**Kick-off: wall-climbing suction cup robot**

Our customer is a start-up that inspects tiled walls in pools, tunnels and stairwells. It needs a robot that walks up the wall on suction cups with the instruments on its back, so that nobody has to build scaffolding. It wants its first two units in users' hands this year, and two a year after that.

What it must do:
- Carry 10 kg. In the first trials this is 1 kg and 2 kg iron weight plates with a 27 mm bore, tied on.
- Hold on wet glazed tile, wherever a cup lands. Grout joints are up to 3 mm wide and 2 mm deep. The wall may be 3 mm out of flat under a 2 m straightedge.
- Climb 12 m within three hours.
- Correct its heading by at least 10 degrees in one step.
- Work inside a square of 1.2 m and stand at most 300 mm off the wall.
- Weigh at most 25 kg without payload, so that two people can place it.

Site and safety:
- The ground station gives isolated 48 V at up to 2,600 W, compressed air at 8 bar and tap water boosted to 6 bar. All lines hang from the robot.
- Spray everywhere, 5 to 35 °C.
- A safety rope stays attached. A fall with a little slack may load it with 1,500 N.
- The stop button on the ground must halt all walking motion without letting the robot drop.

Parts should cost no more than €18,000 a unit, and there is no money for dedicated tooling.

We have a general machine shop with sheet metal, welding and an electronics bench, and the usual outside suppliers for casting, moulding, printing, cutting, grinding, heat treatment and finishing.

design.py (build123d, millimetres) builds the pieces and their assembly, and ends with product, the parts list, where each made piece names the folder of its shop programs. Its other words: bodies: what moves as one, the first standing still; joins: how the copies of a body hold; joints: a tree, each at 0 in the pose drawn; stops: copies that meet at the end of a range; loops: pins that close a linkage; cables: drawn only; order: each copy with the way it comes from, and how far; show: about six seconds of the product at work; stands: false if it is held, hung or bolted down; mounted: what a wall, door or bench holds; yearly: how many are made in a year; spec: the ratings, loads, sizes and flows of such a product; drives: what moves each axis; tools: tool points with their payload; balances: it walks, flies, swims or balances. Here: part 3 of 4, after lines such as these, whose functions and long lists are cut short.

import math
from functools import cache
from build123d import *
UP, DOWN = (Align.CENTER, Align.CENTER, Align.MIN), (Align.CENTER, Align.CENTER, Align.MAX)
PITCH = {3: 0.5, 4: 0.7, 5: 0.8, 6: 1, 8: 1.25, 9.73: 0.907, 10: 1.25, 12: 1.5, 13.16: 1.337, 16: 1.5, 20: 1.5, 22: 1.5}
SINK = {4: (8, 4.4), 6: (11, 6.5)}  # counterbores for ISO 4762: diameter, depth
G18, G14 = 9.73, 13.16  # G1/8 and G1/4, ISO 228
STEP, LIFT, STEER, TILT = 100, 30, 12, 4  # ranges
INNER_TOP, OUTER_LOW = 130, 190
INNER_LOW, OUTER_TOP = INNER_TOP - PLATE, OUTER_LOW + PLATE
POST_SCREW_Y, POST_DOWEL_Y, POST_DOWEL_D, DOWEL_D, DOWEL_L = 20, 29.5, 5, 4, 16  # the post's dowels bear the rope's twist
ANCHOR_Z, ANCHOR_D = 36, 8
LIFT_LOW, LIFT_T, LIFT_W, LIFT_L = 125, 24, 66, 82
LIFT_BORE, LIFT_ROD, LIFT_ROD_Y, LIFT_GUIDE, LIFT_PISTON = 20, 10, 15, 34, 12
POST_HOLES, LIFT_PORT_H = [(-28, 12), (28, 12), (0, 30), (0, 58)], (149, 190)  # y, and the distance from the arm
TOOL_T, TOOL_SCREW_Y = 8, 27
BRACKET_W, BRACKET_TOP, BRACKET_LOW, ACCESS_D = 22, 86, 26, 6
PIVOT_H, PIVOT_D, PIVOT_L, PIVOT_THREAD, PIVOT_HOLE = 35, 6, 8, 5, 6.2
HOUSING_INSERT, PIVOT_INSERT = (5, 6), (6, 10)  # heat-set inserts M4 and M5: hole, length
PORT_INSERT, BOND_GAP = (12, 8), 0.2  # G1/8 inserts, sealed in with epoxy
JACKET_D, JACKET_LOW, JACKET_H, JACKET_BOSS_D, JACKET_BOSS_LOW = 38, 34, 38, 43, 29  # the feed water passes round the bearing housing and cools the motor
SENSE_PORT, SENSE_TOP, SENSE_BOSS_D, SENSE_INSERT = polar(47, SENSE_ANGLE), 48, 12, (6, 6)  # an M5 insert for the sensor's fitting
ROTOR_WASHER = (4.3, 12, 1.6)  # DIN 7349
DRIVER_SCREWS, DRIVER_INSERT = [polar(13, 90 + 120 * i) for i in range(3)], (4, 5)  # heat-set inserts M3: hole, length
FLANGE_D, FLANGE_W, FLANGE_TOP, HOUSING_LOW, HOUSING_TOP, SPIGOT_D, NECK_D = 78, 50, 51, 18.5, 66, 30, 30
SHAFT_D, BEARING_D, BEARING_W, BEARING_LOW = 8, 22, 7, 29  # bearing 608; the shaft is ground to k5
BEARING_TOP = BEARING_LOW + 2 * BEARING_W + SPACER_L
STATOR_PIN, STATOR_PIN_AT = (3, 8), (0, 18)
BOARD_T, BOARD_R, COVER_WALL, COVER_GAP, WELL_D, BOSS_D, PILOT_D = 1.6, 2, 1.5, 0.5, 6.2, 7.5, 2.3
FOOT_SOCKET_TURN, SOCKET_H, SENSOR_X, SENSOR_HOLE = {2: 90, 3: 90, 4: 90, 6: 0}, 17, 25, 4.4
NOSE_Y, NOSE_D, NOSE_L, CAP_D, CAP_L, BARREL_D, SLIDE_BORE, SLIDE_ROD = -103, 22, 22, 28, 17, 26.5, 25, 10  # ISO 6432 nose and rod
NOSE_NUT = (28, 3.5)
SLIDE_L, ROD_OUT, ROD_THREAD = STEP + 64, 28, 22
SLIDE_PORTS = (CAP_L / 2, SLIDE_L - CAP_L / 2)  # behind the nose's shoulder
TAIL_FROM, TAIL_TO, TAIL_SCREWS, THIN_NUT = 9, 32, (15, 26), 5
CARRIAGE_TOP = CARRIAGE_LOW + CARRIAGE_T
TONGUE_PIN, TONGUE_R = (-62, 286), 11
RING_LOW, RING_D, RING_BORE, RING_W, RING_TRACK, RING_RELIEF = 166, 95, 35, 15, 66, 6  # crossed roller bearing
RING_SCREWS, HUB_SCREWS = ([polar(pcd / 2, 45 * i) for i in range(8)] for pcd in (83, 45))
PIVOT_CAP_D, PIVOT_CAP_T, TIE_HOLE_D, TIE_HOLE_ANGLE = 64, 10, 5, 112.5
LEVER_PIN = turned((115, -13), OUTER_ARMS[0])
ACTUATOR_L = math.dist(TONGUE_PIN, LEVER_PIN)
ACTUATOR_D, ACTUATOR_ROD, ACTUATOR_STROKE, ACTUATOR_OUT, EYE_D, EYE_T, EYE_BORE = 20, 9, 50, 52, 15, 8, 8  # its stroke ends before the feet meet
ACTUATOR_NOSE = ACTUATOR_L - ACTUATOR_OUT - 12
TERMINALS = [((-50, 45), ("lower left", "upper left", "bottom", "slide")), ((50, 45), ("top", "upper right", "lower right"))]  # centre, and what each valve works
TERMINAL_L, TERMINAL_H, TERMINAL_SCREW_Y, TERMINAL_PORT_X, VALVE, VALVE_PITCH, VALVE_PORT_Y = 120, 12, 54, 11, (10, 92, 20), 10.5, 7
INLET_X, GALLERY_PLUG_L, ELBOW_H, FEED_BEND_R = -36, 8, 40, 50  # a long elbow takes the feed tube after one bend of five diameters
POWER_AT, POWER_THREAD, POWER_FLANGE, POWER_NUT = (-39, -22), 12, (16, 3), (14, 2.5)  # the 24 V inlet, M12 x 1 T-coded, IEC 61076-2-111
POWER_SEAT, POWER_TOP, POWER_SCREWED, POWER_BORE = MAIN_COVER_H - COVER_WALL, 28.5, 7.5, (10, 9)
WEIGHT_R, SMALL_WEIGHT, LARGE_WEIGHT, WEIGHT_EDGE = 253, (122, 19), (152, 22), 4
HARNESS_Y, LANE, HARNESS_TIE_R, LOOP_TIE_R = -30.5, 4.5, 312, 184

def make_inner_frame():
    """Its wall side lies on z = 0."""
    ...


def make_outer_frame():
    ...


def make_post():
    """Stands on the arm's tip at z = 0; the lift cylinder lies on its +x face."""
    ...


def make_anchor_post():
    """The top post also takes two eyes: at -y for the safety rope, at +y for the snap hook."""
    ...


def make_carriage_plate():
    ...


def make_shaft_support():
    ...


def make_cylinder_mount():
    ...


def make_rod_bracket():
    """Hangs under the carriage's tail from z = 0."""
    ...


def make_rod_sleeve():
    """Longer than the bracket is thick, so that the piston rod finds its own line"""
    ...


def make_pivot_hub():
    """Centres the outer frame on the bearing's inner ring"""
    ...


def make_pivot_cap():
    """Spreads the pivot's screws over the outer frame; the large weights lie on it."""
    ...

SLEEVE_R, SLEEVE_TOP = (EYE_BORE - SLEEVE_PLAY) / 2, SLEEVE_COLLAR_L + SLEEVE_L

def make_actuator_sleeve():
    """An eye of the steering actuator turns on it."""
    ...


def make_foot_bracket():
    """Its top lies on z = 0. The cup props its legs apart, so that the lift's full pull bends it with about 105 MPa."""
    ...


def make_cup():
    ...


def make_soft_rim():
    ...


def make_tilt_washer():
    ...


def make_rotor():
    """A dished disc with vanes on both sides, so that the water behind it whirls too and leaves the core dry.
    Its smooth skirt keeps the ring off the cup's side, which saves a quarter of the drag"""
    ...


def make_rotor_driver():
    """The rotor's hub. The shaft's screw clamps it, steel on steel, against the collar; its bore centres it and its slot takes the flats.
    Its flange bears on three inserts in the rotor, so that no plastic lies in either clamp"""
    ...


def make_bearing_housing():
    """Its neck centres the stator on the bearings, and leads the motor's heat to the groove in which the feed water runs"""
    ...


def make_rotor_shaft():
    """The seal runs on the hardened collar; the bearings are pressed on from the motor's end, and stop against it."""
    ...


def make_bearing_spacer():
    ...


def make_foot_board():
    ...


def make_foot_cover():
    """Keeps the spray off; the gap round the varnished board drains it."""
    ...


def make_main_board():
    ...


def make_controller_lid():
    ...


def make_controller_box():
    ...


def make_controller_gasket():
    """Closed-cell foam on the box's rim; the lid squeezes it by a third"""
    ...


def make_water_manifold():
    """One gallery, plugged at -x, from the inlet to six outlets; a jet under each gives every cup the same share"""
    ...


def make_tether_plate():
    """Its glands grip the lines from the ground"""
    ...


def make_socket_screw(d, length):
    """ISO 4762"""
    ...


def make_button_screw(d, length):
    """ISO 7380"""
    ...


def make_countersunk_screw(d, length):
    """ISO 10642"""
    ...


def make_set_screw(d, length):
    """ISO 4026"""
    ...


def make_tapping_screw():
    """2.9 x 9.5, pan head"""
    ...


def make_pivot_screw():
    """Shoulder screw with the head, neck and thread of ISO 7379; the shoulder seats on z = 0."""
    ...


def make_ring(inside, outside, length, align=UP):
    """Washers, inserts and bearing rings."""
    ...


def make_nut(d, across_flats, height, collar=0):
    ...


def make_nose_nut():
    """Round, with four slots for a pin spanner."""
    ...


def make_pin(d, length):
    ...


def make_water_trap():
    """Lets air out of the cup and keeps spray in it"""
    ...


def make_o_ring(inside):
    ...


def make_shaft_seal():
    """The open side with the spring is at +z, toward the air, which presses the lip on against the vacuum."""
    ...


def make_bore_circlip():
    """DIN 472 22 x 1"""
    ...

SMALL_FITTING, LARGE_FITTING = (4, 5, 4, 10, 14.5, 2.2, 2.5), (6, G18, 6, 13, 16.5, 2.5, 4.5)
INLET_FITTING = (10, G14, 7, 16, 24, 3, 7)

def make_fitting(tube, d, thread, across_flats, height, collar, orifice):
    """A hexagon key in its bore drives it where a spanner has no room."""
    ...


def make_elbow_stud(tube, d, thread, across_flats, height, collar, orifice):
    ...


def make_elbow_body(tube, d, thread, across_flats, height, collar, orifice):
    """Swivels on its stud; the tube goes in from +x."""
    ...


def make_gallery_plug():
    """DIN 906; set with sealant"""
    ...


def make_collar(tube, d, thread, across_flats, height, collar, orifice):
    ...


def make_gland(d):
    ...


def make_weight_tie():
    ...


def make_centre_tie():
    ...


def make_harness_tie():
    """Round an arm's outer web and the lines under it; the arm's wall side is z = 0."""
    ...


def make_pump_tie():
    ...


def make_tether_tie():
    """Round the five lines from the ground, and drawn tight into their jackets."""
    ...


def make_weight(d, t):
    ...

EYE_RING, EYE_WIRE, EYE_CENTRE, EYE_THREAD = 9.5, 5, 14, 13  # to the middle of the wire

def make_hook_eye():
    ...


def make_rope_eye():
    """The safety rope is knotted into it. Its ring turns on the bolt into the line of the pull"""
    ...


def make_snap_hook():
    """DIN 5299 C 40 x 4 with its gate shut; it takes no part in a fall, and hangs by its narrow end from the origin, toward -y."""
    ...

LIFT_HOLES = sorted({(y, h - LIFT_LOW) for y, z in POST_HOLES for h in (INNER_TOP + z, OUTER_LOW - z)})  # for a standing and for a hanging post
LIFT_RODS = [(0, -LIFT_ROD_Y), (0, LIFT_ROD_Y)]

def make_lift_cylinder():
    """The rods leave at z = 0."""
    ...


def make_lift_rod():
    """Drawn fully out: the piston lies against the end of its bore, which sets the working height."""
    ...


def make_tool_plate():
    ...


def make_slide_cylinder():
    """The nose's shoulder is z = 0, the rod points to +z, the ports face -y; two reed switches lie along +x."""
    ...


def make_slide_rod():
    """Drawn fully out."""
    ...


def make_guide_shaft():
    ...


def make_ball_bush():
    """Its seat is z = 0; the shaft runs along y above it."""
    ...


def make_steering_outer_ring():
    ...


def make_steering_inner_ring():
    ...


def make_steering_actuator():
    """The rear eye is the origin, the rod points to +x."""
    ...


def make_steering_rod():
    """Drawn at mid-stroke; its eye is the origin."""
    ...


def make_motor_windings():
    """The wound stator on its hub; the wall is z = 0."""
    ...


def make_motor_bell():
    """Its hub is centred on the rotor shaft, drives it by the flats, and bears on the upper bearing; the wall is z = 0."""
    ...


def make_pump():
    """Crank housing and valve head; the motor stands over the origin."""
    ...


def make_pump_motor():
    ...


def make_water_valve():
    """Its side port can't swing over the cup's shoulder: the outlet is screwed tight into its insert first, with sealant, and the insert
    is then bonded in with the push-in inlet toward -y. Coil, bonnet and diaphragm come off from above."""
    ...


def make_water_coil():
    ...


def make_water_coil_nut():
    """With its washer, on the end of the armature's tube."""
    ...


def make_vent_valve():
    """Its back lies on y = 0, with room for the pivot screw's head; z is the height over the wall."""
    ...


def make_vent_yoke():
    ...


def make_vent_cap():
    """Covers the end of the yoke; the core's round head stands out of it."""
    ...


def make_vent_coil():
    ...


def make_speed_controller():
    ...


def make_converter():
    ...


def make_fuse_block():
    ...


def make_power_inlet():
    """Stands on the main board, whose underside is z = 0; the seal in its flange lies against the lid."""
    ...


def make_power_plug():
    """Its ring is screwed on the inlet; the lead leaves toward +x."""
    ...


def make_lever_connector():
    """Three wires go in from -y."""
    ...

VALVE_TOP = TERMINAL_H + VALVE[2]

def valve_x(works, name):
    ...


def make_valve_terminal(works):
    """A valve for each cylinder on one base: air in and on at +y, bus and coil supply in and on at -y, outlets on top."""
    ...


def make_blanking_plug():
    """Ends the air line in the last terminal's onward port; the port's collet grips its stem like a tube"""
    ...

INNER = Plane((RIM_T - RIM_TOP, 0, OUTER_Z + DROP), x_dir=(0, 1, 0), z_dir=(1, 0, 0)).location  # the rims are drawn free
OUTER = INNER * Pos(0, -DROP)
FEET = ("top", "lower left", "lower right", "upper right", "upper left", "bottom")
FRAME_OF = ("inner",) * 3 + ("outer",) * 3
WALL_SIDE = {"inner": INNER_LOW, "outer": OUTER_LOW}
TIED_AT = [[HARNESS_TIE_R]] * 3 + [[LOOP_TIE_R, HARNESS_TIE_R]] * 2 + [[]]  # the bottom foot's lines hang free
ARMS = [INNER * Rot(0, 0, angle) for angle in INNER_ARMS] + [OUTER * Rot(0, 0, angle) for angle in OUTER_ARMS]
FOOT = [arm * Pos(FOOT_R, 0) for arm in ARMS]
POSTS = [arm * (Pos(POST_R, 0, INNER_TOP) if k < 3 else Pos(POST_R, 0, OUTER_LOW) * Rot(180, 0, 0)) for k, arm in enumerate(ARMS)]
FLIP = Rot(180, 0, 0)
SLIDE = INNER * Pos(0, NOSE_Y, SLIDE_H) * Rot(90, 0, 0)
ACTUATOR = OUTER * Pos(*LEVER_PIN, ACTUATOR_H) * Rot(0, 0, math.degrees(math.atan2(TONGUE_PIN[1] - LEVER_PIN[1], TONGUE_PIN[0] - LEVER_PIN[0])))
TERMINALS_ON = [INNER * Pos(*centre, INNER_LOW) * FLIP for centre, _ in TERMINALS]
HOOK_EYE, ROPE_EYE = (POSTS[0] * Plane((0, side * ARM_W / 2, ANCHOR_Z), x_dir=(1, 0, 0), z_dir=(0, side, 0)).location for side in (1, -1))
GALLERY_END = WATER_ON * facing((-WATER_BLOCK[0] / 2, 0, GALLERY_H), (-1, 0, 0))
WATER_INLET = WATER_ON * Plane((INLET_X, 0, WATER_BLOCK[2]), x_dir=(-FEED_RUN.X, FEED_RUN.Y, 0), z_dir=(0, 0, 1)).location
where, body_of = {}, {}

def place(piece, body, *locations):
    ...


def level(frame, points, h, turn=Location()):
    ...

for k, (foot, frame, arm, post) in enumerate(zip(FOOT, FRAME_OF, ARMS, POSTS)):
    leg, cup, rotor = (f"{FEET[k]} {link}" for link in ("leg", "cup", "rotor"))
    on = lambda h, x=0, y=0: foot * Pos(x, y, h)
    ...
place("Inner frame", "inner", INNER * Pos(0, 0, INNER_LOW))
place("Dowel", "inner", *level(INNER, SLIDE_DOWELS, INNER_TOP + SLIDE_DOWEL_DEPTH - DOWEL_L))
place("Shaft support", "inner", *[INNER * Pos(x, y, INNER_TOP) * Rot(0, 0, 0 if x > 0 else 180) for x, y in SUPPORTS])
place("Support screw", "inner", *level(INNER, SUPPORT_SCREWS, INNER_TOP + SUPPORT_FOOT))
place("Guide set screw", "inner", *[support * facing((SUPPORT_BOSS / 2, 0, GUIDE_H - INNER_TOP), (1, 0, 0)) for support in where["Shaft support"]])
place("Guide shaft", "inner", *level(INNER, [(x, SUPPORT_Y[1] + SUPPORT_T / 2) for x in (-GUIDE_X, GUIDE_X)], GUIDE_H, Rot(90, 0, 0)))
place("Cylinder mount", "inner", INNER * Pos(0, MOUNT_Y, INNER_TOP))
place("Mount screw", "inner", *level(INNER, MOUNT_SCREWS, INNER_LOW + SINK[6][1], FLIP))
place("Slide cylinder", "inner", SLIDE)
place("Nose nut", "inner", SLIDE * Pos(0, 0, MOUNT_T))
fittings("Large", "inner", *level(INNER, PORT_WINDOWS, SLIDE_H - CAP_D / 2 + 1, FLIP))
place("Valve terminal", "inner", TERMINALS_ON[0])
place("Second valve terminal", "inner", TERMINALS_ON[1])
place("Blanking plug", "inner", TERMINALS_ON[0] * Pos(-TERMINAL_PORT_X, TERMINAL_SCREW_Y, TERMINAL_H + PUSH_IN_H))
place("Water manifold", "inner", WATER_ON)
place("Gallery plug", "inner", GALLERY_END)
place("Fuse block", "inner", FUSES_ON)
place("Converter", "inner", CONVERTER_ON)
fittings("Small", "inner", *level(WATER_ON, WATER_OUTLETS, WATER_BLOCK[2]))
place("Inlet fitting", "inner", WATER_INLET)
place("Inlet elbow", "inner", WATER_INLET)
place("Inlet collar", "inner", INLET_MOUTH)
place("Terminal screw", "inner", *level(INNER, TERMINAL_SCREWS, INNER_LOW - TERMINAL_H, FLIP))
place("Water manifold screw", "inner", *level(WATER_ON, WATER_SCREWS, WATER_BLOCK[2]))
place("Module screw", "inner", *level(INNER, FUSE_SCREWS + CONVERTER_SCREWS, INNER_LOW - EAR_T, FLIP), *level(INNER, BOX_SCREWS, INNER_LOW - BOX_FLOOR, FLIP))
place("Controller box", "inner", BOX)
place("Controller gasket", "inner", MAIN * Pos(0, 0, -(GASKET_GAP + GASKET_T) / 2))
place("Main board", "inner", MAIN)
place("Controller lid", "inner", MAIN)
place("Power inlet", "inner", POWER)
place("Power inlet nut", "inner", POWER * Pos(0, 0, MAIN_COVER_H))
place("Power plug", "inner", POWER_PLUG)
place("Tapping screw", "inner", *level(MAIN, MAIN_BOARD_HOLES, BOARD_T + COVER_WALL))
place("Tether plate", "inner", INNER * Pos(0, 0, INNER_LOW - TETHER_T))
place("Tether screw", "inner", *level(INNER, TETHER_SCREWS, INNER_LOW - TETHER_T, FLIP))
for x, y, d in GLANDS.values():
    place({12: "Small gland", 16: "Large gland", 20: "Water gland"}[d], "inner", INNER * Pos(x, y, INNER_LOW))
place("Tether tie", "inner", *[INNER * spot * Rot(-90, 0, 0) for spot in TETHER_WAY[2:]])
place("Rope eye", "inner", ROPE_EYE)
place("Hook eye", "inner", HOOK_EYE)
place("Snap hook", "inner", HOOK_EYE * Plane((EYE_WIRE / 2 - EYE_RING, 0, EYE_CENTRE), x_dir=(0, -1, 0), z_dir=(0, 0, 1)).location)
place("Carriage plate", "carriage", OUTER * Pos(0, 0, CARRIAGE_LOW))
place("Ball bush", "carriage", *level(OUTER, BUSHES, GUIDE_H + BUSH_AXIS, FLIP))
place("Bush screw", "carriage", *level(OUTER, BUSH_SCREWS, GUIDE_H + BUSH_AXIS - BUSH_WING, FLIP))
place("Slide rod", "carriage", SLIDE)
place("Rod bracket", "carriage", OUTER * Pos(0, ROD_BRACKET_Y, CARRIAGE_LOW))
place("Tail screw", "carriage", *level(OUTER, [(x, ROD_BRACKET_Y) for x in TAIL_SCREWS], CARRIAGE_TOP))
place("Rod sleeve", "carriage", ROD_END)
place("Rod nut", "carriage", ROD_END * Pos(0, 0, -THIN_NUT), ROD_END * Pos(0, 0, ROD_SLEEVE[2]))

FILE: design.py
place("Steering outer ring", "carriage", OUTER * Pos(0, 0, RING_LOW))
place("Ring screw", "carriage", *level(OUTER, RING_SCREWS, RING_LOW + RING_W - SINK[4][1]))
place("Actuator sleeve", "carriage", OUTER * Pos(*TONGUE_PIN, CARRIAGE_TOP))
place("Actuator washer", "carriage", OUTER * Pos(*TONGUE_PIN, CARRIAGE_TOP + SLEEVE_TOP))
place("Tongue screw", "carriage", OUTER * Pos(*TONGUE_PIN, CARRIAGE_TOP + SLEEVE_TOP + 1))

place("Outer frame", "outer", OUTER * Pos(0, 0, OUTER_LOW))
place("Steering inner ring", "outer", OUTER * Pos(0, 0, RING_LOW))
place("Pivot hub", "outer", OUTER * Pos(0, 0, RING_LOW + RING_W))
place("Pivot cap", "outer", OUTER * Pos(0, 0, OUTER_TOP))
place("Hub screw", "outer", *level(OUTER, HUB_SCREWS, OUTER_TOP + PIVOT_CAP_T - SINK[4][1]))
place("Large weight", "outer", *[OUTER * Pos(0, 0, OUTER_TOP + PIVOT_CAP_T + i * LARGE_WEIGHT[1]) for i in range(2)])
place("Centre tie", "outer", *[OUTER * Pos(0, 0, OUTER_TOP + PIVOT_CAP_T) * Rot(0, 0, TIE_HOLE_ANGLE + turn) for turn in (0, 180)])
place("Actuator sleeve", "outer", OUTER * Pos(*LEVER_PIN, OUTER_LOW) * FLIP)
place("Actuator washer", "outer", OUTER * Pos(*LEVER_PIN, OUTER_LOW - SLEEVE_TOP) * FLIP)
place("Lever nut", "outer", OUTER * Pos(*LEVER_PIN, OUTER_LOW - SLEEVE_TOP - 1) * FLIP)
place("Lever screw", "outer", OUTER * Pos(*LEVER_PIN, OUTER_TOP))
place("Steering actuator", "actuator", ACTUATOR)
place("Steering rod", "actuator rod", ACTUATOR * Pos(ACTUATOR_L, 0))


if __name__ == "__main__":
    assembly = Compound(children=[
        *[spot * make_inner_frame() for spot in where["Inner frame"]],  # Inner frame
        *[spot * make_outer_frame() for spot in where["Outer frame"]],  # Outer frame
        *[spot * make_post() for spot in where["Post"]],  # Post
        *[spot * make_anchor_post() for spot in where["Anchor post"]],  # Anchor post
        *[spot * make_carriage_plate() for spot in where["Carriage plate"]],  # Carriage plate
        *[spot * make_shaft_support() for spot in where["Shaft support"]],  # Shaft support
        *[spot * make_cylinder_mount() for spot in where["Cylinder mount"]],  # Cylinder mount
        *[spot * make_rod_bracket() for spot in where["Rod bracket"]],  # Rod bracket
        *[spot * make_rod_sleeve() for spot in where["Rod sleeve"]],  # Rod sleeve
        *[spot * make_pivot_hub() for spot in where["Pivot hub"]],  # Pivot hub
        *[spot * make_pivot_cap() for spot in where["Pivot cap"]],  # Pivot cap
        *[spot * make_actuator_sleeve() for spot in where["Actuator sleeve"]],  # Actuator sleeve
        *[spot * make_foot_bracket() for spot in where["Foot bracket"]],  # Foot bracket
        *[spot * make_cup() for spot in where["Cup"]],  # Cup
        *[spot * make_soft_rim() for spot in where["Soft rim"]],  # Soft rim
        *[spot * make_tilt_washer() for spot in where["Tilt washer"]],  # Tilt washer
        *[spot * make_rotor() for spot in where["Rotor"]],  # Rotor
        *[spot * make_rotor_driver() for spot in where["Rotor driver"]],  # Rotor driver
        *[spot * make_bearing_housing() for spot in where["Bearing housing"]],  # Bearing housing
        *[spot * make_rotor_shaft() for spot in where["Rotor shaft"]],  # Rotor shaft
        *[spot * make_bearing_spacer() for spot in where["Bearing spacer"]],  # Bearing spacer
        *[spot * make_foot_board() for spot in where["Foot board"]],  # Foot board
        *[spot * make_foot_cover() for spot in where["Foot cover"]],  # Foot cover
        *[spot * make_main_board() for spot in where["Main board"]],  # Main board
        *[spot * make_controller_box() for spot in where["Controller box"]],  # Controller box
        *[spot * make_controller_lid() for spot in where["Controller lid"]],  # Controller lid
        *[spot * make_controller_gasket() for spot in where["Controller gasket"]],  # Controller gasket
        *[spot * make_water_manifold() for spot in where["Water manifold"]],  # Water manifold
        *[spot * make_tether_plate() for spot in where["Tether plate"]],  # Tether plate
        *[spot * make_lift_cylinder() for spot in where["Lift cylinder"]],  # Lift cylinder
        *[spot * make_lift_rod() for spot in where["Lift rod"]],  # Lift rod
        *[spot * make_tool_plate() for spot in where["Tool plate"]],  # Tool plate
        *[spot * make_slide_cylinder() for spot in where["Slide cylinder"]],  # Slide cylinder
        *[spot * make_slide_rod() for spot in where["Slide rod"]],  # Slide rod
        *[spot * make_guide_shaft() for spot in where["Guide shaft"]],  # Guide shaft
        *[spot * make_ball_bush() for spot in where["Ball bush"]],  # Ball bush
        *[spot * make_steering_outer_ring() for spot in where["Steering outer ring"]],  # Steering outer ring
        *[spot * make_steering_inner_ring() for spot in where["Steering inner ring"]],  # Steering inner ring
        *[spot * make_steering_actuator() for spot in where["Steering actuator"]],  # Steering actuator
        *[spot * make_steering_rod() for spot in where["Steering rod"]],  # Steering rod
        *[spot * make_motor_windings() for spot in where["Motor windings"]],  # Motor windings
        *[spot * make_motor_bell() for spot in where["Motor bell"]],  # Motor bell
        *[spot * make_pump() for spot in where["Pump"]],  # Pump
        *[spot * make_pump_motor() for spot in where["Pump motor"]],  # Pump motor
        *[spot * make_water_trap() for spot in where["Water trap"]],  # Water trap
        *[spot * make_water_valve() for spot in where["Water valve"]],  # Water valve
        *[spot * make_water_coil() for spot in where["Water coil"]],  # Water coil
        *[spot * make_water_coil_nut() for spot in where["Water coil nut"]],  # Water coil nut
        *[spot * make_vent_valve() for spot in where["Vent valve"]],  # Vent valve
        *[spot * make_vent_yoke() for spot in where["Vent yoke"]],  # Vent yoke
        *[spot * make_vent_coil() for spot in where["Vent coil"]],  # Vent coil
        *[spot * make_vent_cap() for spot in where["Vent cap"]],  # Vent cap
        *[spot * make_speed_controller() for spot in where["Speed controller"]],  # Speed controller
        *[spot * make_lever_connector() for spot in where["Lever connector"]],  # Lever connector
        *[spot * make_valve_terminal(TERMINALS[0][1]) for spot in where["Valve terminal"]],  # Valve terminal
        *[spot * make_valve_terminal(TERMINALS[1][1]) for spot in where["Second valve terminal"]],  # Second valve terminal
        *[spot * make_blanking_plug() for spot in where["Blanking plug"]],  # Blanking plug
        *[spot * make_gallery_plug() for spot in where["Gallery plug"]],  # Gallery plug
        *[spot * make_power_inlet() for spot in where["Power inlet"]],  # Power inlet
        *[spot * make_nut(POWER_THREAD, *POWER_NUT) for spot in where["Power inlet nut"]],  # Power inlet nut
        *[spot * make_power_plug() for spot in where["Power plug"]],  # Power plug
        *[spot * make_fuse_block() for spot in where["Fuse block"]],  # Fuse block
        *[spot * make_converter() for spot in where["Converter"]],  # Converter
        *[spot * make_fitting(*SMALL_FITTING) for spot in where["Small fitting"]],  # Small fitting
        *[spot * make_collar(*SMALL_FITTING) for spot in where["Small collar"]],  # Small collar
        *[spot * make_fitting(*LARGE_FITTING) for spot in where["Large fitting"]],  # Large fitting
        *[spot * make_collar(*LARGE_FITTING) for spot in where["Large collar"]],  # Large collar
        *[spot * make_elbow_stud(*INLET_FITTING) for spot in where["Inlet fitting"]],  # Inlet fitting
        *[spot * make_elbow_body(*INLET_FITTING) for spot in where["Inlet elbow"]],  # Inlet elbow
        *[spot * make_collar(*INLET_FITTING) for spot in where["Inlet collar"]],  # Inlet collar
        *[spot * make_weight(*SMALL_WEIGHT) for spot in where["Small weight"]],  # Small weight
        *[spot * make_weight(*LARGE_WEIGHT) for spot in where["Large weight"]],  # Large weight
        *[spot * make_weight_tie() for spot in where["Weight tie"]],  # Weight tie
        *[spot * make_centre_tie() for spot in where["Centre tie"]],  # Centre tie
        *[spot * make_pump_tie() for spot in where["Pump tie"]],  # Pump tie
        *[spot * make_harness_tie() for spot in where["Harness tie"]],  # Harness tie
        *[spot * make_tether_tie() for spot in where["Tether tie"]],  # Tether tie

        *[spot * make_rope_eye() for spot in where["Rope eye"]],  # Rope eye
        *[spot * make_hook_eye() for spot in where["Hook eye"]],  # Hook eye
        *[spot * make_snap_hook() for spot in where["Snap hook"]],  # Snap hook
        *[spot * make_shaft_seal() for spot in where["Shaft seal"]],  # Shaft seal
        *[spot * make_bore_circlip() for spot in where["Bore circlip"]],  # Bore circlip
        *[spot * make_pivot_screw() for spot in where["Pivot screw"]],  # Pivot screw
        *[spot * make_ring(SHAFT_D, 12.5, BEARING_W) for spot in where["Bearing inner ring"]],  # Bearing inner ring
        *[spot * make_ring(12.6, BEARING_D, BEARING_W) for spot in where["Bearing outer ring"]],  # Bearing outer ring
        *[spot * make_o_ring(SPIGOT_D) for spot in where["O-ring"]],  # O-ring
        *[spot * make_o_ring(JACKET_D) for spot in where["Jacket O-ring"]],  # Jacket O-ring
        *[spot * make_ring(3, *DRIVER_INSERT, DOWN) for spot in where["Driver insert"]],  # Driver insert
        *[spot * make_ring(4, *HOUSING_INSERT, DOWN) for spot in where["Housing insert"]],  # Housing insert
        *[spot * make_ring(PIVOT_THREAD, *PIVOT_INSERT, DOWN) for spot in where["Pivot insert"]],  # Pivot insert
        *[spot * make_ring(G18, *PORT_INSERT, DOWN) for spot in where["Port insert"]],  # Port insert
        *[spot * make_ring(5, *SENSE_INSERT, DOWN) for spot in where["Sense insert"]],  # Sense insert
        *[spot * make_pin(DOWEL_D, DOWEL_L) for spot in where["Dowel"]],  # Dowel
        *[spot * make_pin(POST_DOWEL_D, DOWEL_L) for spot in where["Post dowel"]],  # Post dowel
        *[spot * make_pin(*STATOR_PIN) for spot in where["Stator pin"]],  # Stator pin
        *[spot * make_gland(20) for spot in where["Water gland"]],  # Water gland
        *[spot * make_gland(16) for spot in where["Large gland"]],  # Large gland
        *[spot * make_gland(12) for spot in where["Small gland"]],  # Small gland
        *[spot * make_ring(*ROTOR_WASHER) for spot in where["Rotor washer"]],  # Rotor washer
        *[spot * make_nose_nut() for spot in where["Nose nut"]],  # Nose nut
        *[spot * make_ring(5.3, 10, 1) for spot in where["Actuator washer"]],  # Actuator washer
        *[spot * make_nut(10, 16, THIN_NUT) for spot in where["Rod nut"]],  # Rod nut
        *[spot * make_nut(5, 8, 4.7, 1.5) for spot in where["Lever nut"]],  # Lever nut
        *[spot * make_tapping_screw() for spot in where["Tapping screw"]],  # Tapping screw
        *[spot * make_set_screw(4, 5) for spot in where["Guide set screw"]],  # Guide set screw
        *[spot * make_countersunk_screw(3, 8) for spot in where["Driver screw"]],  # Driver screw
        *[spot * make_button_screw(4, 10) for spot in where["Rotor screw"]],  # Rotor screw
        *[spot * make_button_screw(4, 12) for spot in where["Bracket screw"]],  # Bracket screw
        *[spot * make_button_screw(4, 12) for spot in where["Module screw"]],  # Module screw
        *[spot * make_socket_screw(3, 25) for spot in where["Vent screw"]],  # Vent screw
        *[spot * make_socket_screw(4, 8) for spot in where["Housing screw"]],  # Housing screw
        *[spot * make_socket_screw(4, 25) for spot in where["Lift screw"]],  # Lift screw
        *[spot * make_socket_screw(4, 30) for spot in where["Bush screw"]],  # Bush screw
        *[spot * make_socket_screw(4, 16) for spot in where["Ring screw"]],  # Ring screw
        *[spot * make_socket_screw(4, 40) for spot in where["Hub screw"]],  # Hub screw
        *[spot * make_socket_screw(4, 20) for spot in where["Terminal screw"]],  # Terminal screw
        *[spot * make_socket_screw(4, 35) for spot in where["Water manifold screw"]],  # Water manifold screw
        *[spot * make_socket_screw(5, 16) for spot in where["Support screw"]],  # Support screw
        *[spot * make_socket_screw(5, 18) for spot in where["Tail screw"]],  # Tail screw
        *[spot * make_socket_screw(5, 16) for spot in where["Tether screw"]],  # Tether screw
        *[spot * make_socket_screw(5, 25) for spot in where["Tongue screw"]],  # Tongue screw
        *[spot * make_socket_screw(5, 40) for spot in where["Lever screw"]],  # Lever screw
        *[spot * make_socket_screw(6, 25) for spot in where["Post screw"]],  # Post screw
        *[spot * make_socket_screw(6, 25) for spot in where["Mount screw"]],  # Mount screw
    ])


# ---------------------------------------------------------------- The product

ALUMINIUM, SHEET_ALUMINIUM, BLACK = "aluminium 6061-T6", "aluminium 5052-H32", "black anodised"
STAINLESS, SHAFT_STEEL = "stainless steel 303", "stainless steel 420"
TWIN_ROD = "twin-rod air cylinder 20 x 30 with bumpers and two reed switches, 10 bar; 190 N out at 3 bar, 375 N in at 8 bar"
ROUND_CYLINDER = "round air cylinder 25 x 100 with two reed switches, 10 bar; 390 N out and 330 N in at 8 bar"
SLEWING = "bolted crossed roller bearing 35 x 95 x 15, static 22.3 kN"
INLINE_ACTUATOR = "inline electric linear actuator 24 V 20 W, 188 N, 10 mm/s, stroke 50, self-locking, potentiometer and end switches"
OUTRUNNER = "frameless brushless outrunner motor 6215, 70 KV, 48 V, 1.6 N m at 11.7 A, peak 3.2 N m, potted stator with Hall sensors and thermistor"
DIAPHRAGM_PUMP = "diaphragm vacuum pump 24 V 12 W, 8 L/min, to -80 kPa, for wet air, with sealed motor IP65 and moulded leads"
BRASS_VALVE = "brass diaphragm solenoid valve for water, G1/8, 24 V 4 W, closed at rest"
MINIATURE_VALVE = "miniature 3/2 solenoid valve for vacuum, 24 V 3 W, vents when powered"
HANGER = "hanger eye bolt M8 with its snap hook 40 x 4, 45 kg, stainless A2"  # the hook is clipped in by its gate
TERMINAL = "valve terminal with RS-485, {} 5/3 solenoid valves with closed middle, 24 V 1 W, separate coil supply, push-in ports, throttles, three outlet regulators, 10 bar, IP67"
PUSH_IN_4 = "one-touch fitting M5 for 4 mm tube, with inner hexagon, air and water, 10 bar"
PUSH_IN_6 = "one-touch fitting G1/8 for 6 mm tube, with inner hexagon, air and water, 10 bar"
PUSH_IN_10 = "extended one-touch elbow G1/4 for 10 mm tube, swivelling, air and water, 10 bar"
M12_INLET = "board-mounted panel plug M12 T-coded, 4 pins, 63 V 12 A, IP67, rear mount with its seal and nut"


def made(folder, material, finish):
    return {"folder": folder, "material": material, "finish": finish}


def standard(name):
    return {"bought": name, "finish": "stainless steel"} if name.startswith(("ISO", "TAPPING")) else {"bought": name}


def bought(name, material, finish, grams, threads=(), **more):
    return {"bought": name, "material": material, "finish": finish, "grams": grams, **({"threads": threads} if threads else {}), **more}


def thread(d, start, run, male=False, pitch=None):
    return {"male": male, "d": d, "pitch": pitch or PITCH[d], "from": list(start), "to": [a + b for a, b in zip(start, run)]}


def at(frame, x=0, y=0, z=0):
    return [round(v, 4) for v in (frame * Pos(x, y, z)).position]


def way(frame, x=0, y=0, z=0):
    return [round(v, 6) for v in ((frame * Pos(x, y, z)).position - frame.position).normalized()]


def copies(piece, first=1, last=None):
    return [f"{piece}-{i}" for i in range(first, (last or len(where[piece])) + 1)]


def of(k, piece, each=1):
    """Foot k's copies of a piece."""
    return copies(piece, k * each + 1, (k + 1) * each)


pieces = {
    "Inner frame": made("inner_frame", ALUMINIUM, BLACK),
    "Outer frame": made("outer_frame", ALUMINIUM, BLACK),
    "Post": made("post", ALUMINIUM, BLACK),
    "Anchor post": made("anchor_post", ALUMINIUM, BLACK),
    "Carriage plate": made("carriage_plate", ALUMINIUM, BLACK),
    "Shaft support": made("shaft_support", ALUMINIUM, "aluminium"),
    "Cylinder mount": made("cylinder_mount", ALUMINIUM, BLACK),
    "Rod bracket": made("rod_bracket", ALUMINIUM, BLACK),
    "Rod sleeve": made("rod_sleeve", STAINLESS, "stainless steel"),
    "Pivot hub": made("pivot_hub", ALUMINIUM, "aluminium"),
    "Pivot cap": made("pivot_cap", ALUMINIUM, "aluminium"),
    "Actuator sleeve": made("actuator_sleeve", STAINLESS, "stainless steel"),
    "Foot bracket": made("foot_bracket", SHEET_ALUMINIUM, "aluminium"),
    "Cup": made("cup", "PA12", "white plastic"),
    "Soft rim": made("soft_rim", "foam", "#e6e2da rubber"),
    "Tilt washer": made("tilt_washer", "rubber EPDM", "black rubber"),
    "Rotor": made("rotor", "PA12", "white plastic"),
    "Rotor driver": made("rotor_driver", STAINLESS, "stainless steel"),
    "Bearing housing": made("bearing_housing", ALUMINIUM, BLACK),
    "Rotor shaft": made("rotor_shaft", SHAFT_STEEL, "stainless steel"),
    "Bearing spacer": made("bearing_spacer", STAINLESS, "stainless steel"),
    "Foot board": made("foot_board", "FR4", "red plastic"),
    "Foot cover": made("foot_cover", "resin", "clear"),
    "Main board": made("main_board", "FR4", "green plastic"),
    "Controller box": made("controller_box", "PA12", "white plastic"),
    "Controller lid": made("controller_lid", "PA12", "white plastic"),
    "Controller gasket": made("controller_gasket", "foam", "black rubber"),
    "Water manifold": made("water_manifold", ALUMINIUM, BLACK),
    "Tether plate": made("tether_plate", SHEET_ALUMINIUM, BLACK),
    "Lift cylinder": bought(TWIN_ROD, "aluminium", "aluminium", 240, [*[thread(4, (-LIFT_T / 2, y, z), (10, 0, 0)) for y, z in LIFT_HOLES], *[thread(5, (0, -LIFT_W / 2, h - LIFT_LOW), (0, 5, 0)) for h in LIFT_PORT_H]]),
    "Lift rod": bought(TWIN_ROD, "stainless steel", "chrome", 54, [thread(LIFT_ROD, (0, 0, BRACKET_TOP + TOOL_T - LIFT_LOW), (0, 0, 2 - TOOL_T), True)]),
    "Tool plate": bought(TWIN_ROD, "aluminium", BLACK, 30, [*[thread(4, (0, y, 0), (0, 0, TOOL_T)) for y in (-TOOL_SCREW_Y, TOOL_SCREW_Y)], *[thread(LIFT_ROD, (x, y, TOOL_T), (0, 0, 2 - TOOL_T)) for x, y in LIFT_RODS]]),
    "Slide cylinder": bought(ROUND_CYLINDER, "stainless steel 304 and aluminium", "aluminium", 215, [thread(NOSE_D, (0, 0, 0), (0, 0, NOSE_L), True), *[thread(G18, (0, 1 - CAP_D / 2, -z), (0, 6.5, 0)) for z in SLIDE_PORTS]]),
    "Slide rod": bought(ROUND_CYLINDER, "stainless steel", "chrome", 137, [thread(SLIDE_ROD, (0, 0, STEP + ROD_OUT), (0, 0, ROD_THREAD), True)]),
    "Guide shaft": bought("hollow linear shaft 12 h6 x 6 x 248, hardened, ground and hard-chromed", "hardened shaft steel", "chrome", 165),
    "Ball bush": bought("housed self-aligning high-capacity linear ball bush 12 x 22 x 32, sealed, block 42 x 36 x 28, 1,020 N, static 1,290 N", "aluminium", "aluminium", 92),
    "Steering outer ring": bought(SLEWING, "bearing steel", "ground steel", 371),
    "Steering inner ring": bought(SLEWING, "bearing steel", "ground steel", 249, [thread(4, (x, y, 0), (0, 0, RING_W)) for x, y in HUB_SCREWS]),
    "Steering actuator": bought(INLINE_ACTUATOR, "aluminium", "aluminium", 130),
    "Steering rod": bought(INLINE_ACTUATOR, "aluminium", "chrome", 35),
    "Motor windings": bought(OUTRUNNER, "copper on silicon steel", "copper", 180),
    "Motor bell": bought(OUTRUNNER, "aluminium and steel", BLACK, 95),
    "Pump": bought(DIAPHRAGM_PUMP, "pa6", "#34363a plastic", 55),
    "Pump motor": bought(DIAPHRAGM_PUMP, "steel", "zinc steel", 150),
    "Water trap": bought("water trap: self-adhesive hydrophobic membrane 19 mm, polyester", "pet", "white plastic", 0.1),
    "Water valve": bought(BRASS_VALVE, "brass", "brass", 140, [thread(G18, (0, 0, 0), (0, 0, -6), True)]),
    "Water coil": bought(BRASS_VALVE, "pa6 over copper", "black plastic", 25),
    "Water coil nut": bought(BRASS_VALVE, "steel", "zinc steel", 2),
    "Vent valve": bought(MINIATURE_VALVE, "pom", "white plastic", 12),
    "Vent yoke": bought(MINIATURE_VALVE, "steel", "zinc steel", 18),
    "Vent coil": bought(MINIATURE_VALVE, "pa6 over copper", "black plastic", 22),
    "Vent cap": bought(MINIATURE_VALVE, "pa6", "black plastic", 1.3),
    "Speed controller": bought("brushless speed controller 48 V 30 A, potted, Hall and thermistor inputs, limited to 370 W, and to 11.7 A after 3 s", "aluminium", BLACK, 25),
    "Lever connector": bought("gel-filled lever splicing connector, 3 wires to 4 mm2, 32 A, IPX8", "pa66", "#f0642a plastic", 4),
    "Valve terminal": bought(TERMINAL.format("four"), "aluminium", "aluminium", 330),
    "Second valve terminal": bought(TERMINAL.format("three"), "aluminium", "aluminium", 260),
    "Blanking plug": bought("blanking plug for a 6 mm push-in port, 10 bar", "pbt", "black plastic", 0.8),
    "Gallery plug": bought("taper screw plug DIN906 R1/8, stainless, hexagon socket 5", "stainless steel 304", "stainless steel", 3.6, [thread(G18, (0, 0, 0), (0, 0, -GALLERY_PLUG_L), True)]),
    "Power inlet": bought(M12_INLET, "brass", "nickel", 13, [thread(POWER_THREAD, (0, 0, POWER_SEAT), (0, 0, POWER_TOP - POWER_SEAT), True, 1)]),
    "Power inlet nut": bought(M12_INLET, "brass", "nickel", 1.2, [thread(POWER_THREAD, (0, 0, 0), (0, 0, POWER_NUT[1]), pitch=1)]),
    "Power plug": bought("angled cable socket M12 T-coded, 63 V 12 A, IP67, moulded on a lead of 4 x 1.5 mm2", "tpu", "black plastic", 16, [thread(POWER_THREAD, (0, 0, POWER_TOP), (0, 0, -POWER_SCREWED), pitch=1)]),
    "Fuse block": bought("sealed blade fuse block, IP67, 7 ways with return bar, 58 V 100 A, fuses 6 x 15 A and 7.5 A", "pa6", "black plastic", 120),
    "Converter": bought("DC-DC converter module 48 V to 24 V 8 A, potted", "aluminium", "aluminium", 110),
    "Small fitting": bought(PUSH_IN_4, "brass", "nickel", 7.6, [thread(5, (0, 0, 0), (0, 0, -4), True)]),
    "Small collar": bought(PUSH_IN_4, "pom", "blue plastic", 0.14),
    "Large fitting": bought(PUSH_IN_6, "brass", "nickel", 14.1, [thread(G18, (0, 0, 0), (0, 0, -6), True)]),
    "Large collar": bought(PUSH_IN_6, "pom", "blue plastic", 0.26),
    "Inlet fitting": bought(PUSH_IN_10, "brass", "nickel", 44, [thread(G14, (0, 0, 0), (0, 0, -INLET_FITTING[2]), True)]),
    "Inlet elbow": bought(PUSH_IN_10, "pbt", "black plastic", 9),
    "Inlet collar": bought(PUSH_IN_10, "pom", "blue plastic", 0.5),
    "Small weight": bought("dumbbell plate 1 kg, chromed", "cast iron", "#a4a6ac steel", 1000),
    "Large weight": bought("dumbbell plate 2 kg, chromed", "cast iron", "#a4a6ac steel", 2000),
    "Weight tie": bought("cable tie 3.6 x 200, nylon, 180 N", "pa66", "black plastic", 1, flexible=True),
    "Centre tie": bought("cable tie 3.6 x 300, nylon, 180 N", "pa66", "black plastic", 1.5, flexible=True),
    "Pump tie": bought("cable tie 2.5 x 160, nylon, 80 N", "pa66", "white plastic", 0.5, flexible=True),
    "Harness tie": bought("cable tie 2.5 x 100, nylon, 80 N", "pa66", "black plastic", 0.3, flexible=True),
    "Tether tie": bought("cable tie 3.6 x 100, nylon, 180 N", "pa66", "white plastic", 0.5, flexible=True),
    "Rope eye": bought("swivel lifting eye M8, 300 kg in every direction, breaks at 12 kN, stainless", "stainless steel 316", "stainless steel", 75, [thread(ANCHOR_D, (0, 0, 0), (0, 0, -EYE_THREAD), True)]),
    "Hook eye": bought(HANGER, "stainless steel 304", "stainless steel", 21, [thread(ANCHOR_D, (0, 0, 0), (0, 0, -EYE_THREAD), True)]),
    "Snap hook": bought(HANGER, "stainless steel 304", "stainless steel", 9),
    "Shaft seal": bought("rotary shaft seal 12 x 19 x 5, type AS with dust lip, for 1 bar, nbr", "rubber", "black rubber", 2),
    "Bore circlip": bought("bore circlip DIN 472 22 x 1, groove 23 x 1.1, stainless", "stainless spring steel 301", "stainless steel", 1, flexible=True),
    "Pivot screw": bought("shoulder screw 6 x 8, M5, stainless A2", "stainless steel 304", "stainless steel", 5.5, [thread(PIVOT_THREAD, (0, 0, -2.4), (0, 0, -7.1), True)]),
    "Bearing inner ring": standard("BEARING 608"),
    "Bearing outer ring": standard("BEARING 608"),
    "O-ring": standard("ORING 30x3"),
    "Jacket O-ring": standard("ORING 38x3"),
    "Driver insert": standard("INSERT M3x5"),
    "Housing insert": standard("INSERT M4x6"),
    "Pivot insert": standard("INSERT M5x10"),
    "Port insert": bought("knurled brass insert G1/8 x 8", "brass", "brass", 3, [thread(G18, (0, 0, 0), (0, 0, -PORT_INSERT[1]))]),
    "Sense insert": standard("INSERT M5x6"),
    "Dowel": standard("ISO2338 4x16"),
    "Post dowel": standard("ISO2338 5x16"),
    "Stator pin": standard("ISO2338 3x8"),
    "Water gland": bought("nylon gland M20 x 1.5 without locknut, for a 10 mm tube", "pa6", "black plastic", 10, [thread(20, (0, 0, 0), (0, 0, -8), True)]),
    "Large gland": standard("GLAND M16"),
    "Small gland": standard("GLAND M12"),
    "Rotor washer": bought("heavy washer DIN 7349 M4, 12 x 1.6, stainless A2", "stainless steel 304", "stainless steel", 1.2),
    "Nose nut": bought("slotted round panel nut M22x1.5, 28 wide, 3.5 thick, brass", "brass", "nickel", 7, [thread(NOSE_D, (0, 0, 0), (0, 0, NOSE_NUT[1]))]),
    "Actuator washer": standard("ISO7089 M5"),
    "Rod nut": standard("ISO4035 M10x1.25"),
    "Lever nut": standard("ISO7040 M5"),
    "Tapping screw": standard("TAPPING 2.9x9.5"),
    "Guide set screw": standard("ISO4026 M4x5"),
    "Driver screw": standard("ISO10642 M3x8"),
    "Rotor screw": standard("ISO7380 M4x10"),
    "Bracket screw": standard("ISO7380 M4x12"),
    "Module screw": standard("ISO7380 M4x12"),
    "Vent screw": standard("ISO4762 M3x25"),
    "Housing screw": standard("ISO4762 M4x8"),
    "Lift screw": standard("ISO4762 M4x25"),
    "Bush screw": standard("ISO4762 M4x30"),
    "Ring screw": standard("ISO4762 M4x16"),
    "Hub screw": standard("ISO4762 M4x40"),
    "Terminal screw": standard("ISO4762 M4x20"),
    "Water manifold screw": standard("ISO4762 M4x35"),
    "Support screw": standard("ISO4762 M5x16"),
    "Tail screw": standard("ISO4762 M5x18"),
    "Tether screw": standard("ISO4762 M5x16"),
    "Tongue screw": standard("ISO4762 M5x25"),
    "Lever screw": standard("ISO4762 M5x40"),
    "Post screw": standard("ISO4762 M6x25"),
    "Mount screw": standard("ISO4762 M6x25"),
}

NORMAL, UPWARD = [1, 0, 0], [0, 0, 1]
bodies = {"inner": []}
for name, body in body_of.items():
    bodies.setdefault(body, []).append(name)

joints = [
    {"name": "slide", "type": "slide", "on": "inner", "moves": "carriage", "at": at(SLIDE), "axis": UPWARD, "range": [0, STEP]},
    {"name": "steer", "type": "hinge", "on": "carriage", "moves": "outer", "at": at(OUTER, z=RING_LOW + RING_W / 2), "axis": NORMAL, "range": [-STEER, STEER]},
    {"name": "actuator swing", "type": "hinge", "on": "outer", "moves": "actuator", "at": at(ACTUATOR), "axis": NORMAL},
    {"name": "actuator stroke", "type": "slide", "on": "actuator", "moves": "actuator rod", "at": at(ACTUATOR, ACTUATOR_NOSE), "axis": way(ACTUATOR, 1), "range": [-ACTUATOR_STROKE / 2, ACTUATOR_STROKE / 2]},
]
drives = [
    {"joint": "slide", "by": ["Slide cylinder-1", "Slide rod-1"], "rated": 330, "peak": 330, "speed": 60},  # the pull; the closed valve holds it
    {"joint": "steer", "by": ["Steering actuator-1", "Steering rod-1"], "rated": 18, "peak": 18, "speed": 5, "brake": True},
]
stops, joins = [], []
for k, (name, foot) in enumerate(zip(FEET, FOOT)):
    n = k + 1
    joints += [
        {"name": f"{name} lift", "type": "slide", "on": FRAME_OF[k], "moves": f"{name} leg", "at": at(foot, z=LIFT_LOW), "axis": NORMAL, "range": [0, LIFT]},
        {"name": f"{name} tilt", "type": "hinge", "on": f"{name} leg", "moves": f"{name} cup", "at": at(foot, z=PIVOT_H), "axis": way(foot, y=1), "range": [-TILT, TILT],
         "holds_by": [f"Tilt washer-{2 * n}", f"Foot bracket-{n}"]},
        {"name": f"{name} spin", "type": "hinge", "on": f"{name} cup", "moves": f"{name} rotor", "at": at(foot, z=BEARING_TOP), "axis": way(foot, z=-1)},
    ]
    drives += [
        {"joint": f"{name} lift", "by": [f"Lift cylinder-{n}", f"Lift rod-{2 * n}"], "rated": 190, "peak": 375, "speed": 50},  # down and up; the air stays on, and holds it against the end of its stroke
        {"joint": f"{name} spin", "by": [f"Motor windings-{n}", f"Motor bell-{n}"], "rated": 1.6, "peak": 3.2, "speed": 15000},  # the speed while the cup is empty
    ]
    stops += [{"joint": f"{name} tilt", "at": end, "between": [f"Cup-{n}", f"Foot bracket-{n}"]} for end in (-TILT, TILT)]
    frame = "Inner frame-1" if k < 3 else "Outer frame-1"
    joins += [[piece, f"Cup-{n}", "glue"] for piece in [f"Soft rim-{n}", *of(k, "Water trap", 2), *of(k, "Port insert", 2)]]
    joins += [[f"{piece}-{n}", f"Bearing housing-{n}", how] for piece, how in (("Shaft seal", "press"), ("Stator pin", "press"), ("Motor windings", "glue"))]
    joins += [[insert, f"Cup-{n}", "press"] for insert in of(k, "Housing insert", 4) + of(k, "Pivot insert", 2) + of(k, "Sense insert")]  # knurled, and melted in
    joins += [[insert, f"Rotor-{n}", "press"] for insert in of(k, "Driver insert", 3)]
    joins += [[ring, f"Rotor shaft-{n}", "press"] for ring in of(k, "Bearing inner ring", 2)]
    joins += [[connector, f"Foot cover-{n}", "glue"] for connector in of(k, "Lever connector", 2)]
    joins += [[dowel, frame, "press"] for dowel in of(k, "Post dowel", 2)]
    joins += [[tie, held, "tie"] for tie in of(k, "Pump tie", 2) for held in (f"Pump-{n}", f"Cup-{n}")]
    joins += [[tie, held, "tie"] for tie in of(k, "Weight tie", 2) for held in (f"Small weight-{n}", frame)]
joins += [[tie, held, "tie"] for tie in copies("Centre tie") for held in (*copies("Large weight"), "Pivot cap-1")]
joins += [[tie, f"{body_of[tie].title()} frame-1", "tie"] for tie in copies("Harness tie")]
joins += [[dowel, "Inner frame-1", "press"] for dowel in copies("Dowel")]
joins += [["Snap hook-1", "Hook eye-1", "linked"], ["Blanking plug-1", "Valve terminal-1", "press"], ["Power inlet-1", "Main board-1", "solder"]]


def put(names, frame=INNER, direction=(0, 0, 1), travel=60):
    return {"put": names if isinstance(names, list) else [names], "from": way(frame, *direction), "travel": travel}


def fitted(size, numbers):
    """Each fitting goes in along its own axis."""
    return [put([f"{size} fitting-{i}", f"{size} collar-{i}"], where[f"{size} fitting"][i - 1], travel=20) for i in numbers]


BELOW, LEFT, RIGHT, AHEAD, BEHIND = (0, 0, -1), (-1, 0, 0), (1, 0, 0), (0, 1, 0), (0, -1, 0)


def cup_steps(k):
    """A suction cup with all that rides on it, built aside; its machine screws are set with medium thread-locker."""
    n, foot, name = k + 1, FOOT[k], FEET[k]
    bearing = lambda i: [f"Bearing inner ring-{i}", f"Bearing outer ring-{i}"]
    return [
        {"group": f"{name} spindle", "steps": [
            {"put": [f"Rotor shaft-{n}"]},
            put(bearing(2 * n - 1)),
            put(f"Bearing spacer-{n}"),
            put(bearing(2 * n)),
        ]},
        {"group": f"{name} housing", "steps": [
            {"put": [f"Bearing housing-{n}"]},
            put(f"Shaft seal-{n}"),
            put(f"@{name} spindle"),
            put(f"Bore circlip-{n}"),
            put(f"Stator pin-{n}"),
        ]},
        {"group": f"{name} rotor on its hub", "steps": [
            {"put": [f"Rotor-{n}"]},
            put(of(k, "Driver insert", 3)),
            put(f"Rotor driver-{n}"),
            put(of(k, "Driver screw", 3)),
        ]},
        {"group": f"{name} water valve on its insert", "steps": [
            {"put": [f"Water valve-{n}", f"Water coil-{n}", f"Water coil nut-{n}"]},
            put(f"Port insert-{2 * n}", direction=BELOW),
        ]},
        {"group": f"{name} suction cup", "steps": [
            {"put": [f"Cup-{n}"]},
            put([*of(k, "Housing insert", 4), f"Port insert-{2 * n - 1}", f"Sense insert-{n}"]),
            put(f"Pivot insert-{2 * n - 1}", foot, BEHIND),
            put(f"Pivot insert-{2 * n}", foot, AHEAD),
            *fitted("Large", [n]),
            *fitted("Small", [3 * n]),
            put(of(k, "Water trap", 2), direction=BELOW),
            put([f"O-ring-{n}", f"Jacket O-ring-{n}"]),
            put(f"@{name} housing"),
            put(of(k, "Housing screw", 4)),
            put(f"Motor windings-{n}"),
            put(f"Motor bell-{n}"),
            put(f"Rotor washer-{2 * n}"),
            put(f"Rotor screw-{2 * n}"),
            put(f"@{name} rotor on its hub", direction=BELOW),
            put(f"Rotor washer-{2 * n - 1}", direction=BELOW),
            put(f"Rotor screw-{2 * n - 1}", direction=BELOW),
            put(f"Soft rim-{n}", direction=BELOW),
            put(f"@{name} water valve on its insert"),
            put([f"Pump-{n}", f"Pump motor-{n}"]),
            {"put": of(k, "Pump tie", 2), "in_place": "tied"},
            put([f"Speed controller-{n}", f"Foot board-{n}"]),
            put(f"Foot cover-{n}"),
            put(of(k, "Tapping screw", 4), travel=80),
            put(of(k, "Lever connector", 2)),
        ]},
    ]


def lift_steps(k):
    """Post, cylinder and bracket on an arm's tip."""
    n, foot, name, side = k + 1, FOOT[k], FEET[k], (0, 0, 1 if k < 3 else -1)
    return [
        put(of(k, "Post dowel", 2), direction=side),
        put(f"Post-{k}" if k else "Anchor post-1", direction=side),
        put(of(k, "Post screw", 2), POSTS[k], BELOW),
        {"group": f"{name} lift", "steps": [
            {"put": [f"Lift cylinder-{n}", *of(k, "Lift rod", 2), f"Tool plate-{n}"]},
            *fitted("Small", [3 * n - 2, 3 * n - 1]),
            put(f"Foot bracket-{n}", direction=BELOW),
            put(of(k, "Bracket screw", 2), direction=BELOW, travel=80),
        ]},
        put(f"@{name} lift", foot, RIGHT),
        put(of(k, "Lift screw", 4), foot, LEFT, 40),
    ]


def foot_steps(k):
    """The cup is hung in its bracket; these screws, too, are set with thread-locker."""
    n, foot = k + 1, FOOT[k]
    return [
        *cup_steps(k),
        put(f"@{FEET[k]} suction cup", direction=BELOW, travel=130),
        put(of(k, "Tilt washer", 2), direction=BELOW, travel=40),
        put(f"Pivot screw-{2 * n - 1}", foot, BEHIND, 25),
        put(f"Pivot screw-{2 * n}", foot, AHEAD, 25),
        put([f"Vent valve-{n}", f"Vent yoke-{n}", f"Vent coil-{n}", f"Vent cap-{n}"], foot, AHEAD, 25),
        put(of(k, "Vent screw", 2), foot, AHEAD, 35),
    ]


order = [
    {"put": ["Inner frame-1"]},
    *[step for k in range(3) for step in lift_steps(k)],
    put(copies("Dowel"), travel=90),
    {"group": "slide cylinder", "steps": [
        {"put": ["Slide cylinder-1", "Slide rod-1"]},
        put("Cylinder mount-1", INNER, BEHIND, 170),
        put("Nose nut-1", INNER, BEHIND, 150),
        *fitted("Large", [7, 8]),
        put("Rod nut-1", INNER, BEHIND),
        put("Rod sleeve-1", INNER, BEHIND),
        put("Rod bracket-1", INNER, BEHIND),
        put("Rod nut-2", INNER, BEHIND),
    ]},
    put("@slide cylinder", travel=110),
    put(copies("Mount screw"), direction=BELOW),
    put(copies("Shaft support"), travel=90),
    put(copies("Support screw"), travel=90),
    {"group": "carriage", "steps": [
        {"put": ["Carriage plate-1"]},
        put(copies("Ball bush"), direction=BELOW),
        put(copies("Bush screw"), direction=BELOW),
        put(["Steering outer ring-1", "Steering inner ring-1"]),
        put(copies("Ring screw")),
    ]},
    put("@carriage", travel=90),
    put(copies("Guide shaft"), INNER, BEHIND, 260),
    put(copies("Guide set screw", 1, 2), INNER, LEFT, 20),
    put(copies("Guide set screw", 3), INNER, RIGHT, 20),
    put(copies("Tail screw")),
    {"group": "water manifold", "steps": [
        {"put": ["Water manifold-1"]},
        put("Gallery plug-1", GALLERY_END, travel=20),
        put(["Inlet fitting-1", "Inlet elbow-1", "Inlet collar-1"], WATER_INLET, travel=20),
        *fitted("Small", range(19, 25)),
    ]},
    put("Tether plate-1", direction=BELOW),
    put(copies("Tether screw"), direction=BELOW),
    put(copies("Large gland"), travel=100),
    put(copies("Small gland"), travel=100),
    put("Water gland-1", travel=100),
    put("@water manifold", direction=BELOW),
    put(["Valve terminal-1", "Second valve terminal-1", "Fuse block-1", "Converter-1", "Controller box-1"], direction=BELOW),
    put(copies("Terminal screw") + copies("Water manifold screw") + copies("Module screw"), direction=BELOW),
    put("Controller gasket-1", direction=BELOW),
    {"group": "main board", "steps": [{"put": ["Main board-1"]}, put("Power inlet-1", direction=BELOW)]},
    put("@main board", direction=BELOW),
    put("Controller lid-1", direction=BELOW),
    put(copies("Tapping screw", 25), direction=BELOW),
    put("Power inlet nut-1", direction=BELOW),
    put(["Power plug-1", "Blanking plug-1"], direction=BELOW),
    put("Actuator sleeve-1"),
    {"group": "outer tripod", "steps": [
        {"put": ["Outer frame-1"]},
        *[step for k in range(3, 6) for step in lift_steps(k)],
        put("Lever screw-1"),
        put("Actuator sleeve-2", direction=BELOW),
        put(["Steering actuator-1", "Steering rod-1"], direction=BELOW),
        put("Actuator washer-2", direction=BELOW),
        put("Lever nut-1", direction=BELOW),
    ]},
    put("Pivot hub-1"),
    put("@outer tripod", travel=200),
    put("Pivot cap-1"),
    put(copies("Hub screw")),
    put("Actuator washer-1"),
    put("Tongue screw-1"),
    *[step for k in range(6) for step in foot_steps(k)],
    put("Rope eye-1", ROPE_EYE, travel=30),
    put(["Hook eye-1", "Snap hook-1"], HOOK_EYE, travel=30),
    put(copies("Small weight", 2) + ["Large weight-1"], travel=120),
    put("Large weight-2", travel=120),
    put("Small weight-1", INNER, RIGHT, 120),
    {"put": copies("Weight tie") + copies("Centre tie") + copies("Harness tie") + copies("Tether tie"), "in_place": "tied"},
]


def tripod(frame, joint, value):
    return {f"{name} {joint}": value for name, its_frame in zip(FEET, FRAME_OF) if its_frame == frame}


show = [
    {"move": {**tripod("outer", "lift", LIFT), **tripod("inner", "spin", 360)}, "seconds": 0.6},
    {"move": {"slide": STEP, **tripod("inner", "spin", 1080)}, "seconds": 1.2},
    {"move": {"steer": STEER, **tripod("inner", "spin", 1620)}, "seconds": 0.9},
    {"move": {**tripod("outer", "lift", 0), **tripod("outer", "spin", 360), **tripod("inner", "spin", 1980)}, "seconds": 0.6},
    {"move": {**tripod("inner", "lift", LIFT), **tripod("outer", "spin", 720)}, "seconds": 0.6},
    {"move": {"steer": 0, **tripod("outer", "spin", 1260)}, "seconds": 0.9},
    {"move": {"slide": 0, **tripod("outer", "spin", 1980)}, "seconds": 1.2},
    {"move": {**tripod("inner", "lift", 0), **tripod("inner", "spin", 2340), **tripod("outer", "spin", 2340)}, "seconds": 0.6},
]

# ---------------------------------------------------------------- Lines
#
# 48 V from the isolated ground supply and its 63 A breaker, by two red 10 mm2 wires (80 A), to the fuse block. It gives 54 A at most:
#   each speed controller limits its input to 370 W, the converter takes 192 W and the line loses 150 W. With all six at work it is 38 to 54 A.
#   For each foot a 15 A fuse, a red and a black 1.5 mm2 wire, two lever connectors and the speed controller (30 A); from there
#   three 1.5 mm2 phase wires (11.7 A rated, 23.5 A peak) and a six-core lead to the motor's Hall sensors and thermistor.
#   A 7.5 A fuse feeds the converter.
# 24 V, 8 A, from the converter by a sealed M12 plug to the main board. It drives the steering actuator (0.9 A, self-locking) by an
#   H-bridge and reads its potentiometer, reads the slide's two reed switches, feeds the valve coils (1 W each, seven at a time),
#   and passes 24 V and RS-485 on to the valve terminals and to each foot board by a four-core lead (0.9 A).
# Each foot board switches its pump (0.5 A), water valve (0.17 A) and vent valve (0.13 A), sets the rotor's speed and reads it
#   back, and reads the lift's two reed switches and, through a tube, the cup's pressure.
# 5 V, 0.1 A: a regulator on each board.
# Stop: the button is on the ground. Its two loops, in the tether's signal cable beside RS-485, each hold a relay with 32 mA; their contacts
#   in series feed the valve coils and the H-bridge. Opening either stops slide, lifts and steering, while rotors, pumps and water
#   keep the robot on the wall.
# Air, 8 bar: through both valve terminals to a blanking plug; a valve for the slide, and one for each lift. Throttles set the speeds.
#   A lift goes down on 3 bar to the end of its stroke, and the air stays on: its 190 N hold it there against a tipping load of 93 N,
#   so the body keeps its height when the other tripod lets go. The holding rims are squeezed 4.5 mm, which presses the landing ones on, even over a 3 mm hollow.
# Water, 6 bar on the ground, by a 10 x 7.5 tube: with all six cups on, 0.1 bar a metre and 0.1 for the height. The manifold's jets
#   give each cup 1 L/min at 2 bar, which holds to 15 m up. On its way to the ring it passes round the bearing housing: at 0.6 K/W
#   the motor's 50 W warm the stator by 30 K, and the flange stays under 45 C.
# Vacuum: from the cup's dry core through a membrane and the vent valve to the pump. At 2,250 rpm, with 12 % slip, a ring from radius
#   52 to 74 holds 60 kPa, and the cup 770 N. Ring and seals take 0.95 to 1.4 N m of the motor's 1.6, and up to 380 W; the limit of 370 W then slows the ring by 1 %.
#   Robot, rated load, 15 m of tether and the rings weigh 375 N: three rims carry that down to a friction of 0.16, and twice that at 0.32.

RED, DARK, GREY, TUBE = "#b3202c rubber", "black rubber", "#8c8e92 rubber", "#dcdcd8 plastic"
ABOVE = (0, 0, 1)
PLUG_H = BOARD_T + SOCKET_H
LOAD_PIN_X, LOAD_PIN_Y = (3, -1), {"water": 2, "vent": 0, "pump": -2}  # in a foot's six-pin socket: the columns for 24 V and the switched side, and a row for each load
WATER_FOR = ("lower right", "upper right", "top", "bottom", "upper left", "lower left")  # the manifold's outlets, from its inlet
cables = []


def via(body, frame, point, heading=None):
    return [body, at(frame, *point)] + ([way(frame, *heading)] if heading else [])


def cable(d, finish, *points):
    """A point without a heading takes the one that halves the turn there."""
    through = [list(point) for point in points]
    for before, point, after in zip(through, through[1:], through[2:]):
        if len(point) == 2:
            heading = (Vector(point[1]) - Vector(before[1])).normalized() + (Vector(after[1]) - Vector(point[1])).normalized()
            point.append([round(v, 6) for v in heading.normalized()])
    cables.append({"d": d, "finish": finish, "through": through})


def backward(points):
    return [point[:2] + [[-v for v in heading] for heading in point[2:]] for point in reversed(points)]


def hub(x, y, h, heading=None):
    return via("inner", INNER, (x, y, h), heading)


def arch(frame, point, toward, radius):
    """Out of a port under the hub, and a quarter turn toward another point."""
    start, end = Vector(at(frame, *point)), Vector(toward[1])
    across = Vector(0, end.Y - start.Y, end.Z - start.Z).normalized()
    top = start + (across - Vector(NORMAL)) * radius
    return [via("inner", frame, point, ABOVE), ["inner", [round(v, 4) for v in top], [round(v, 6) for v in across]]]

def harness(k, lane):
    """From the hub to foot k; the lines to the outer frame hang in a loop that bears the step and the turn."""
    frame, side, low = FRAME_OF[k], LANE * (lane % 3 - 1), LANE * (lane // 3 + 0.7)
    arm = lambda r, y, h, heading=None: via(frame, ARMS[k], (r, y + side, h - low), heading)
    loose = lambda x, y, h: hub(x + side, y, h - low)
    lead = [
        [arm(200, -48, 96), arm(250, -44, 110)],
        [arm(135, HARNESS_Y, 84), arm(215, HARNESS_Y, 110, RIGHT)],
        [arm(140, -18, 80), arm(235, HARNESS_Y, 110, RIGHT)],
        [loose(112, 62, 80), loose(136, 40, 125), arm(142, HARNESS_Y, 172)],
        [loose(-92, 88, 80), loose(-112, 62, 122), arm(158, HARNESS_Y, 176)],
        [loose(-32, -180, 68), loose(-44, -228, 88), arm(255, -34, 104), arm(HARNESS_TIE_R, -42, 110)],
    ][k]
    return lead + [arm(r, HARNESS_Y, WALL_SIDE[frame], RIGHT) for r in TIED_AT[k]]


def feed(k, lane, frame, point, radius):
    run = harness(k, lane)
    return arch(frame, point, run[0], radius) + run


def valve_port(name, port):
    for frame, (_, works) in zip(TERMINALS_ON, TERMINALS):
        if name in works:
            return frame, (valve_x(works, name), (2 * port - 1) * VALVE_PORT_Y, VALVE_TOP + 3)
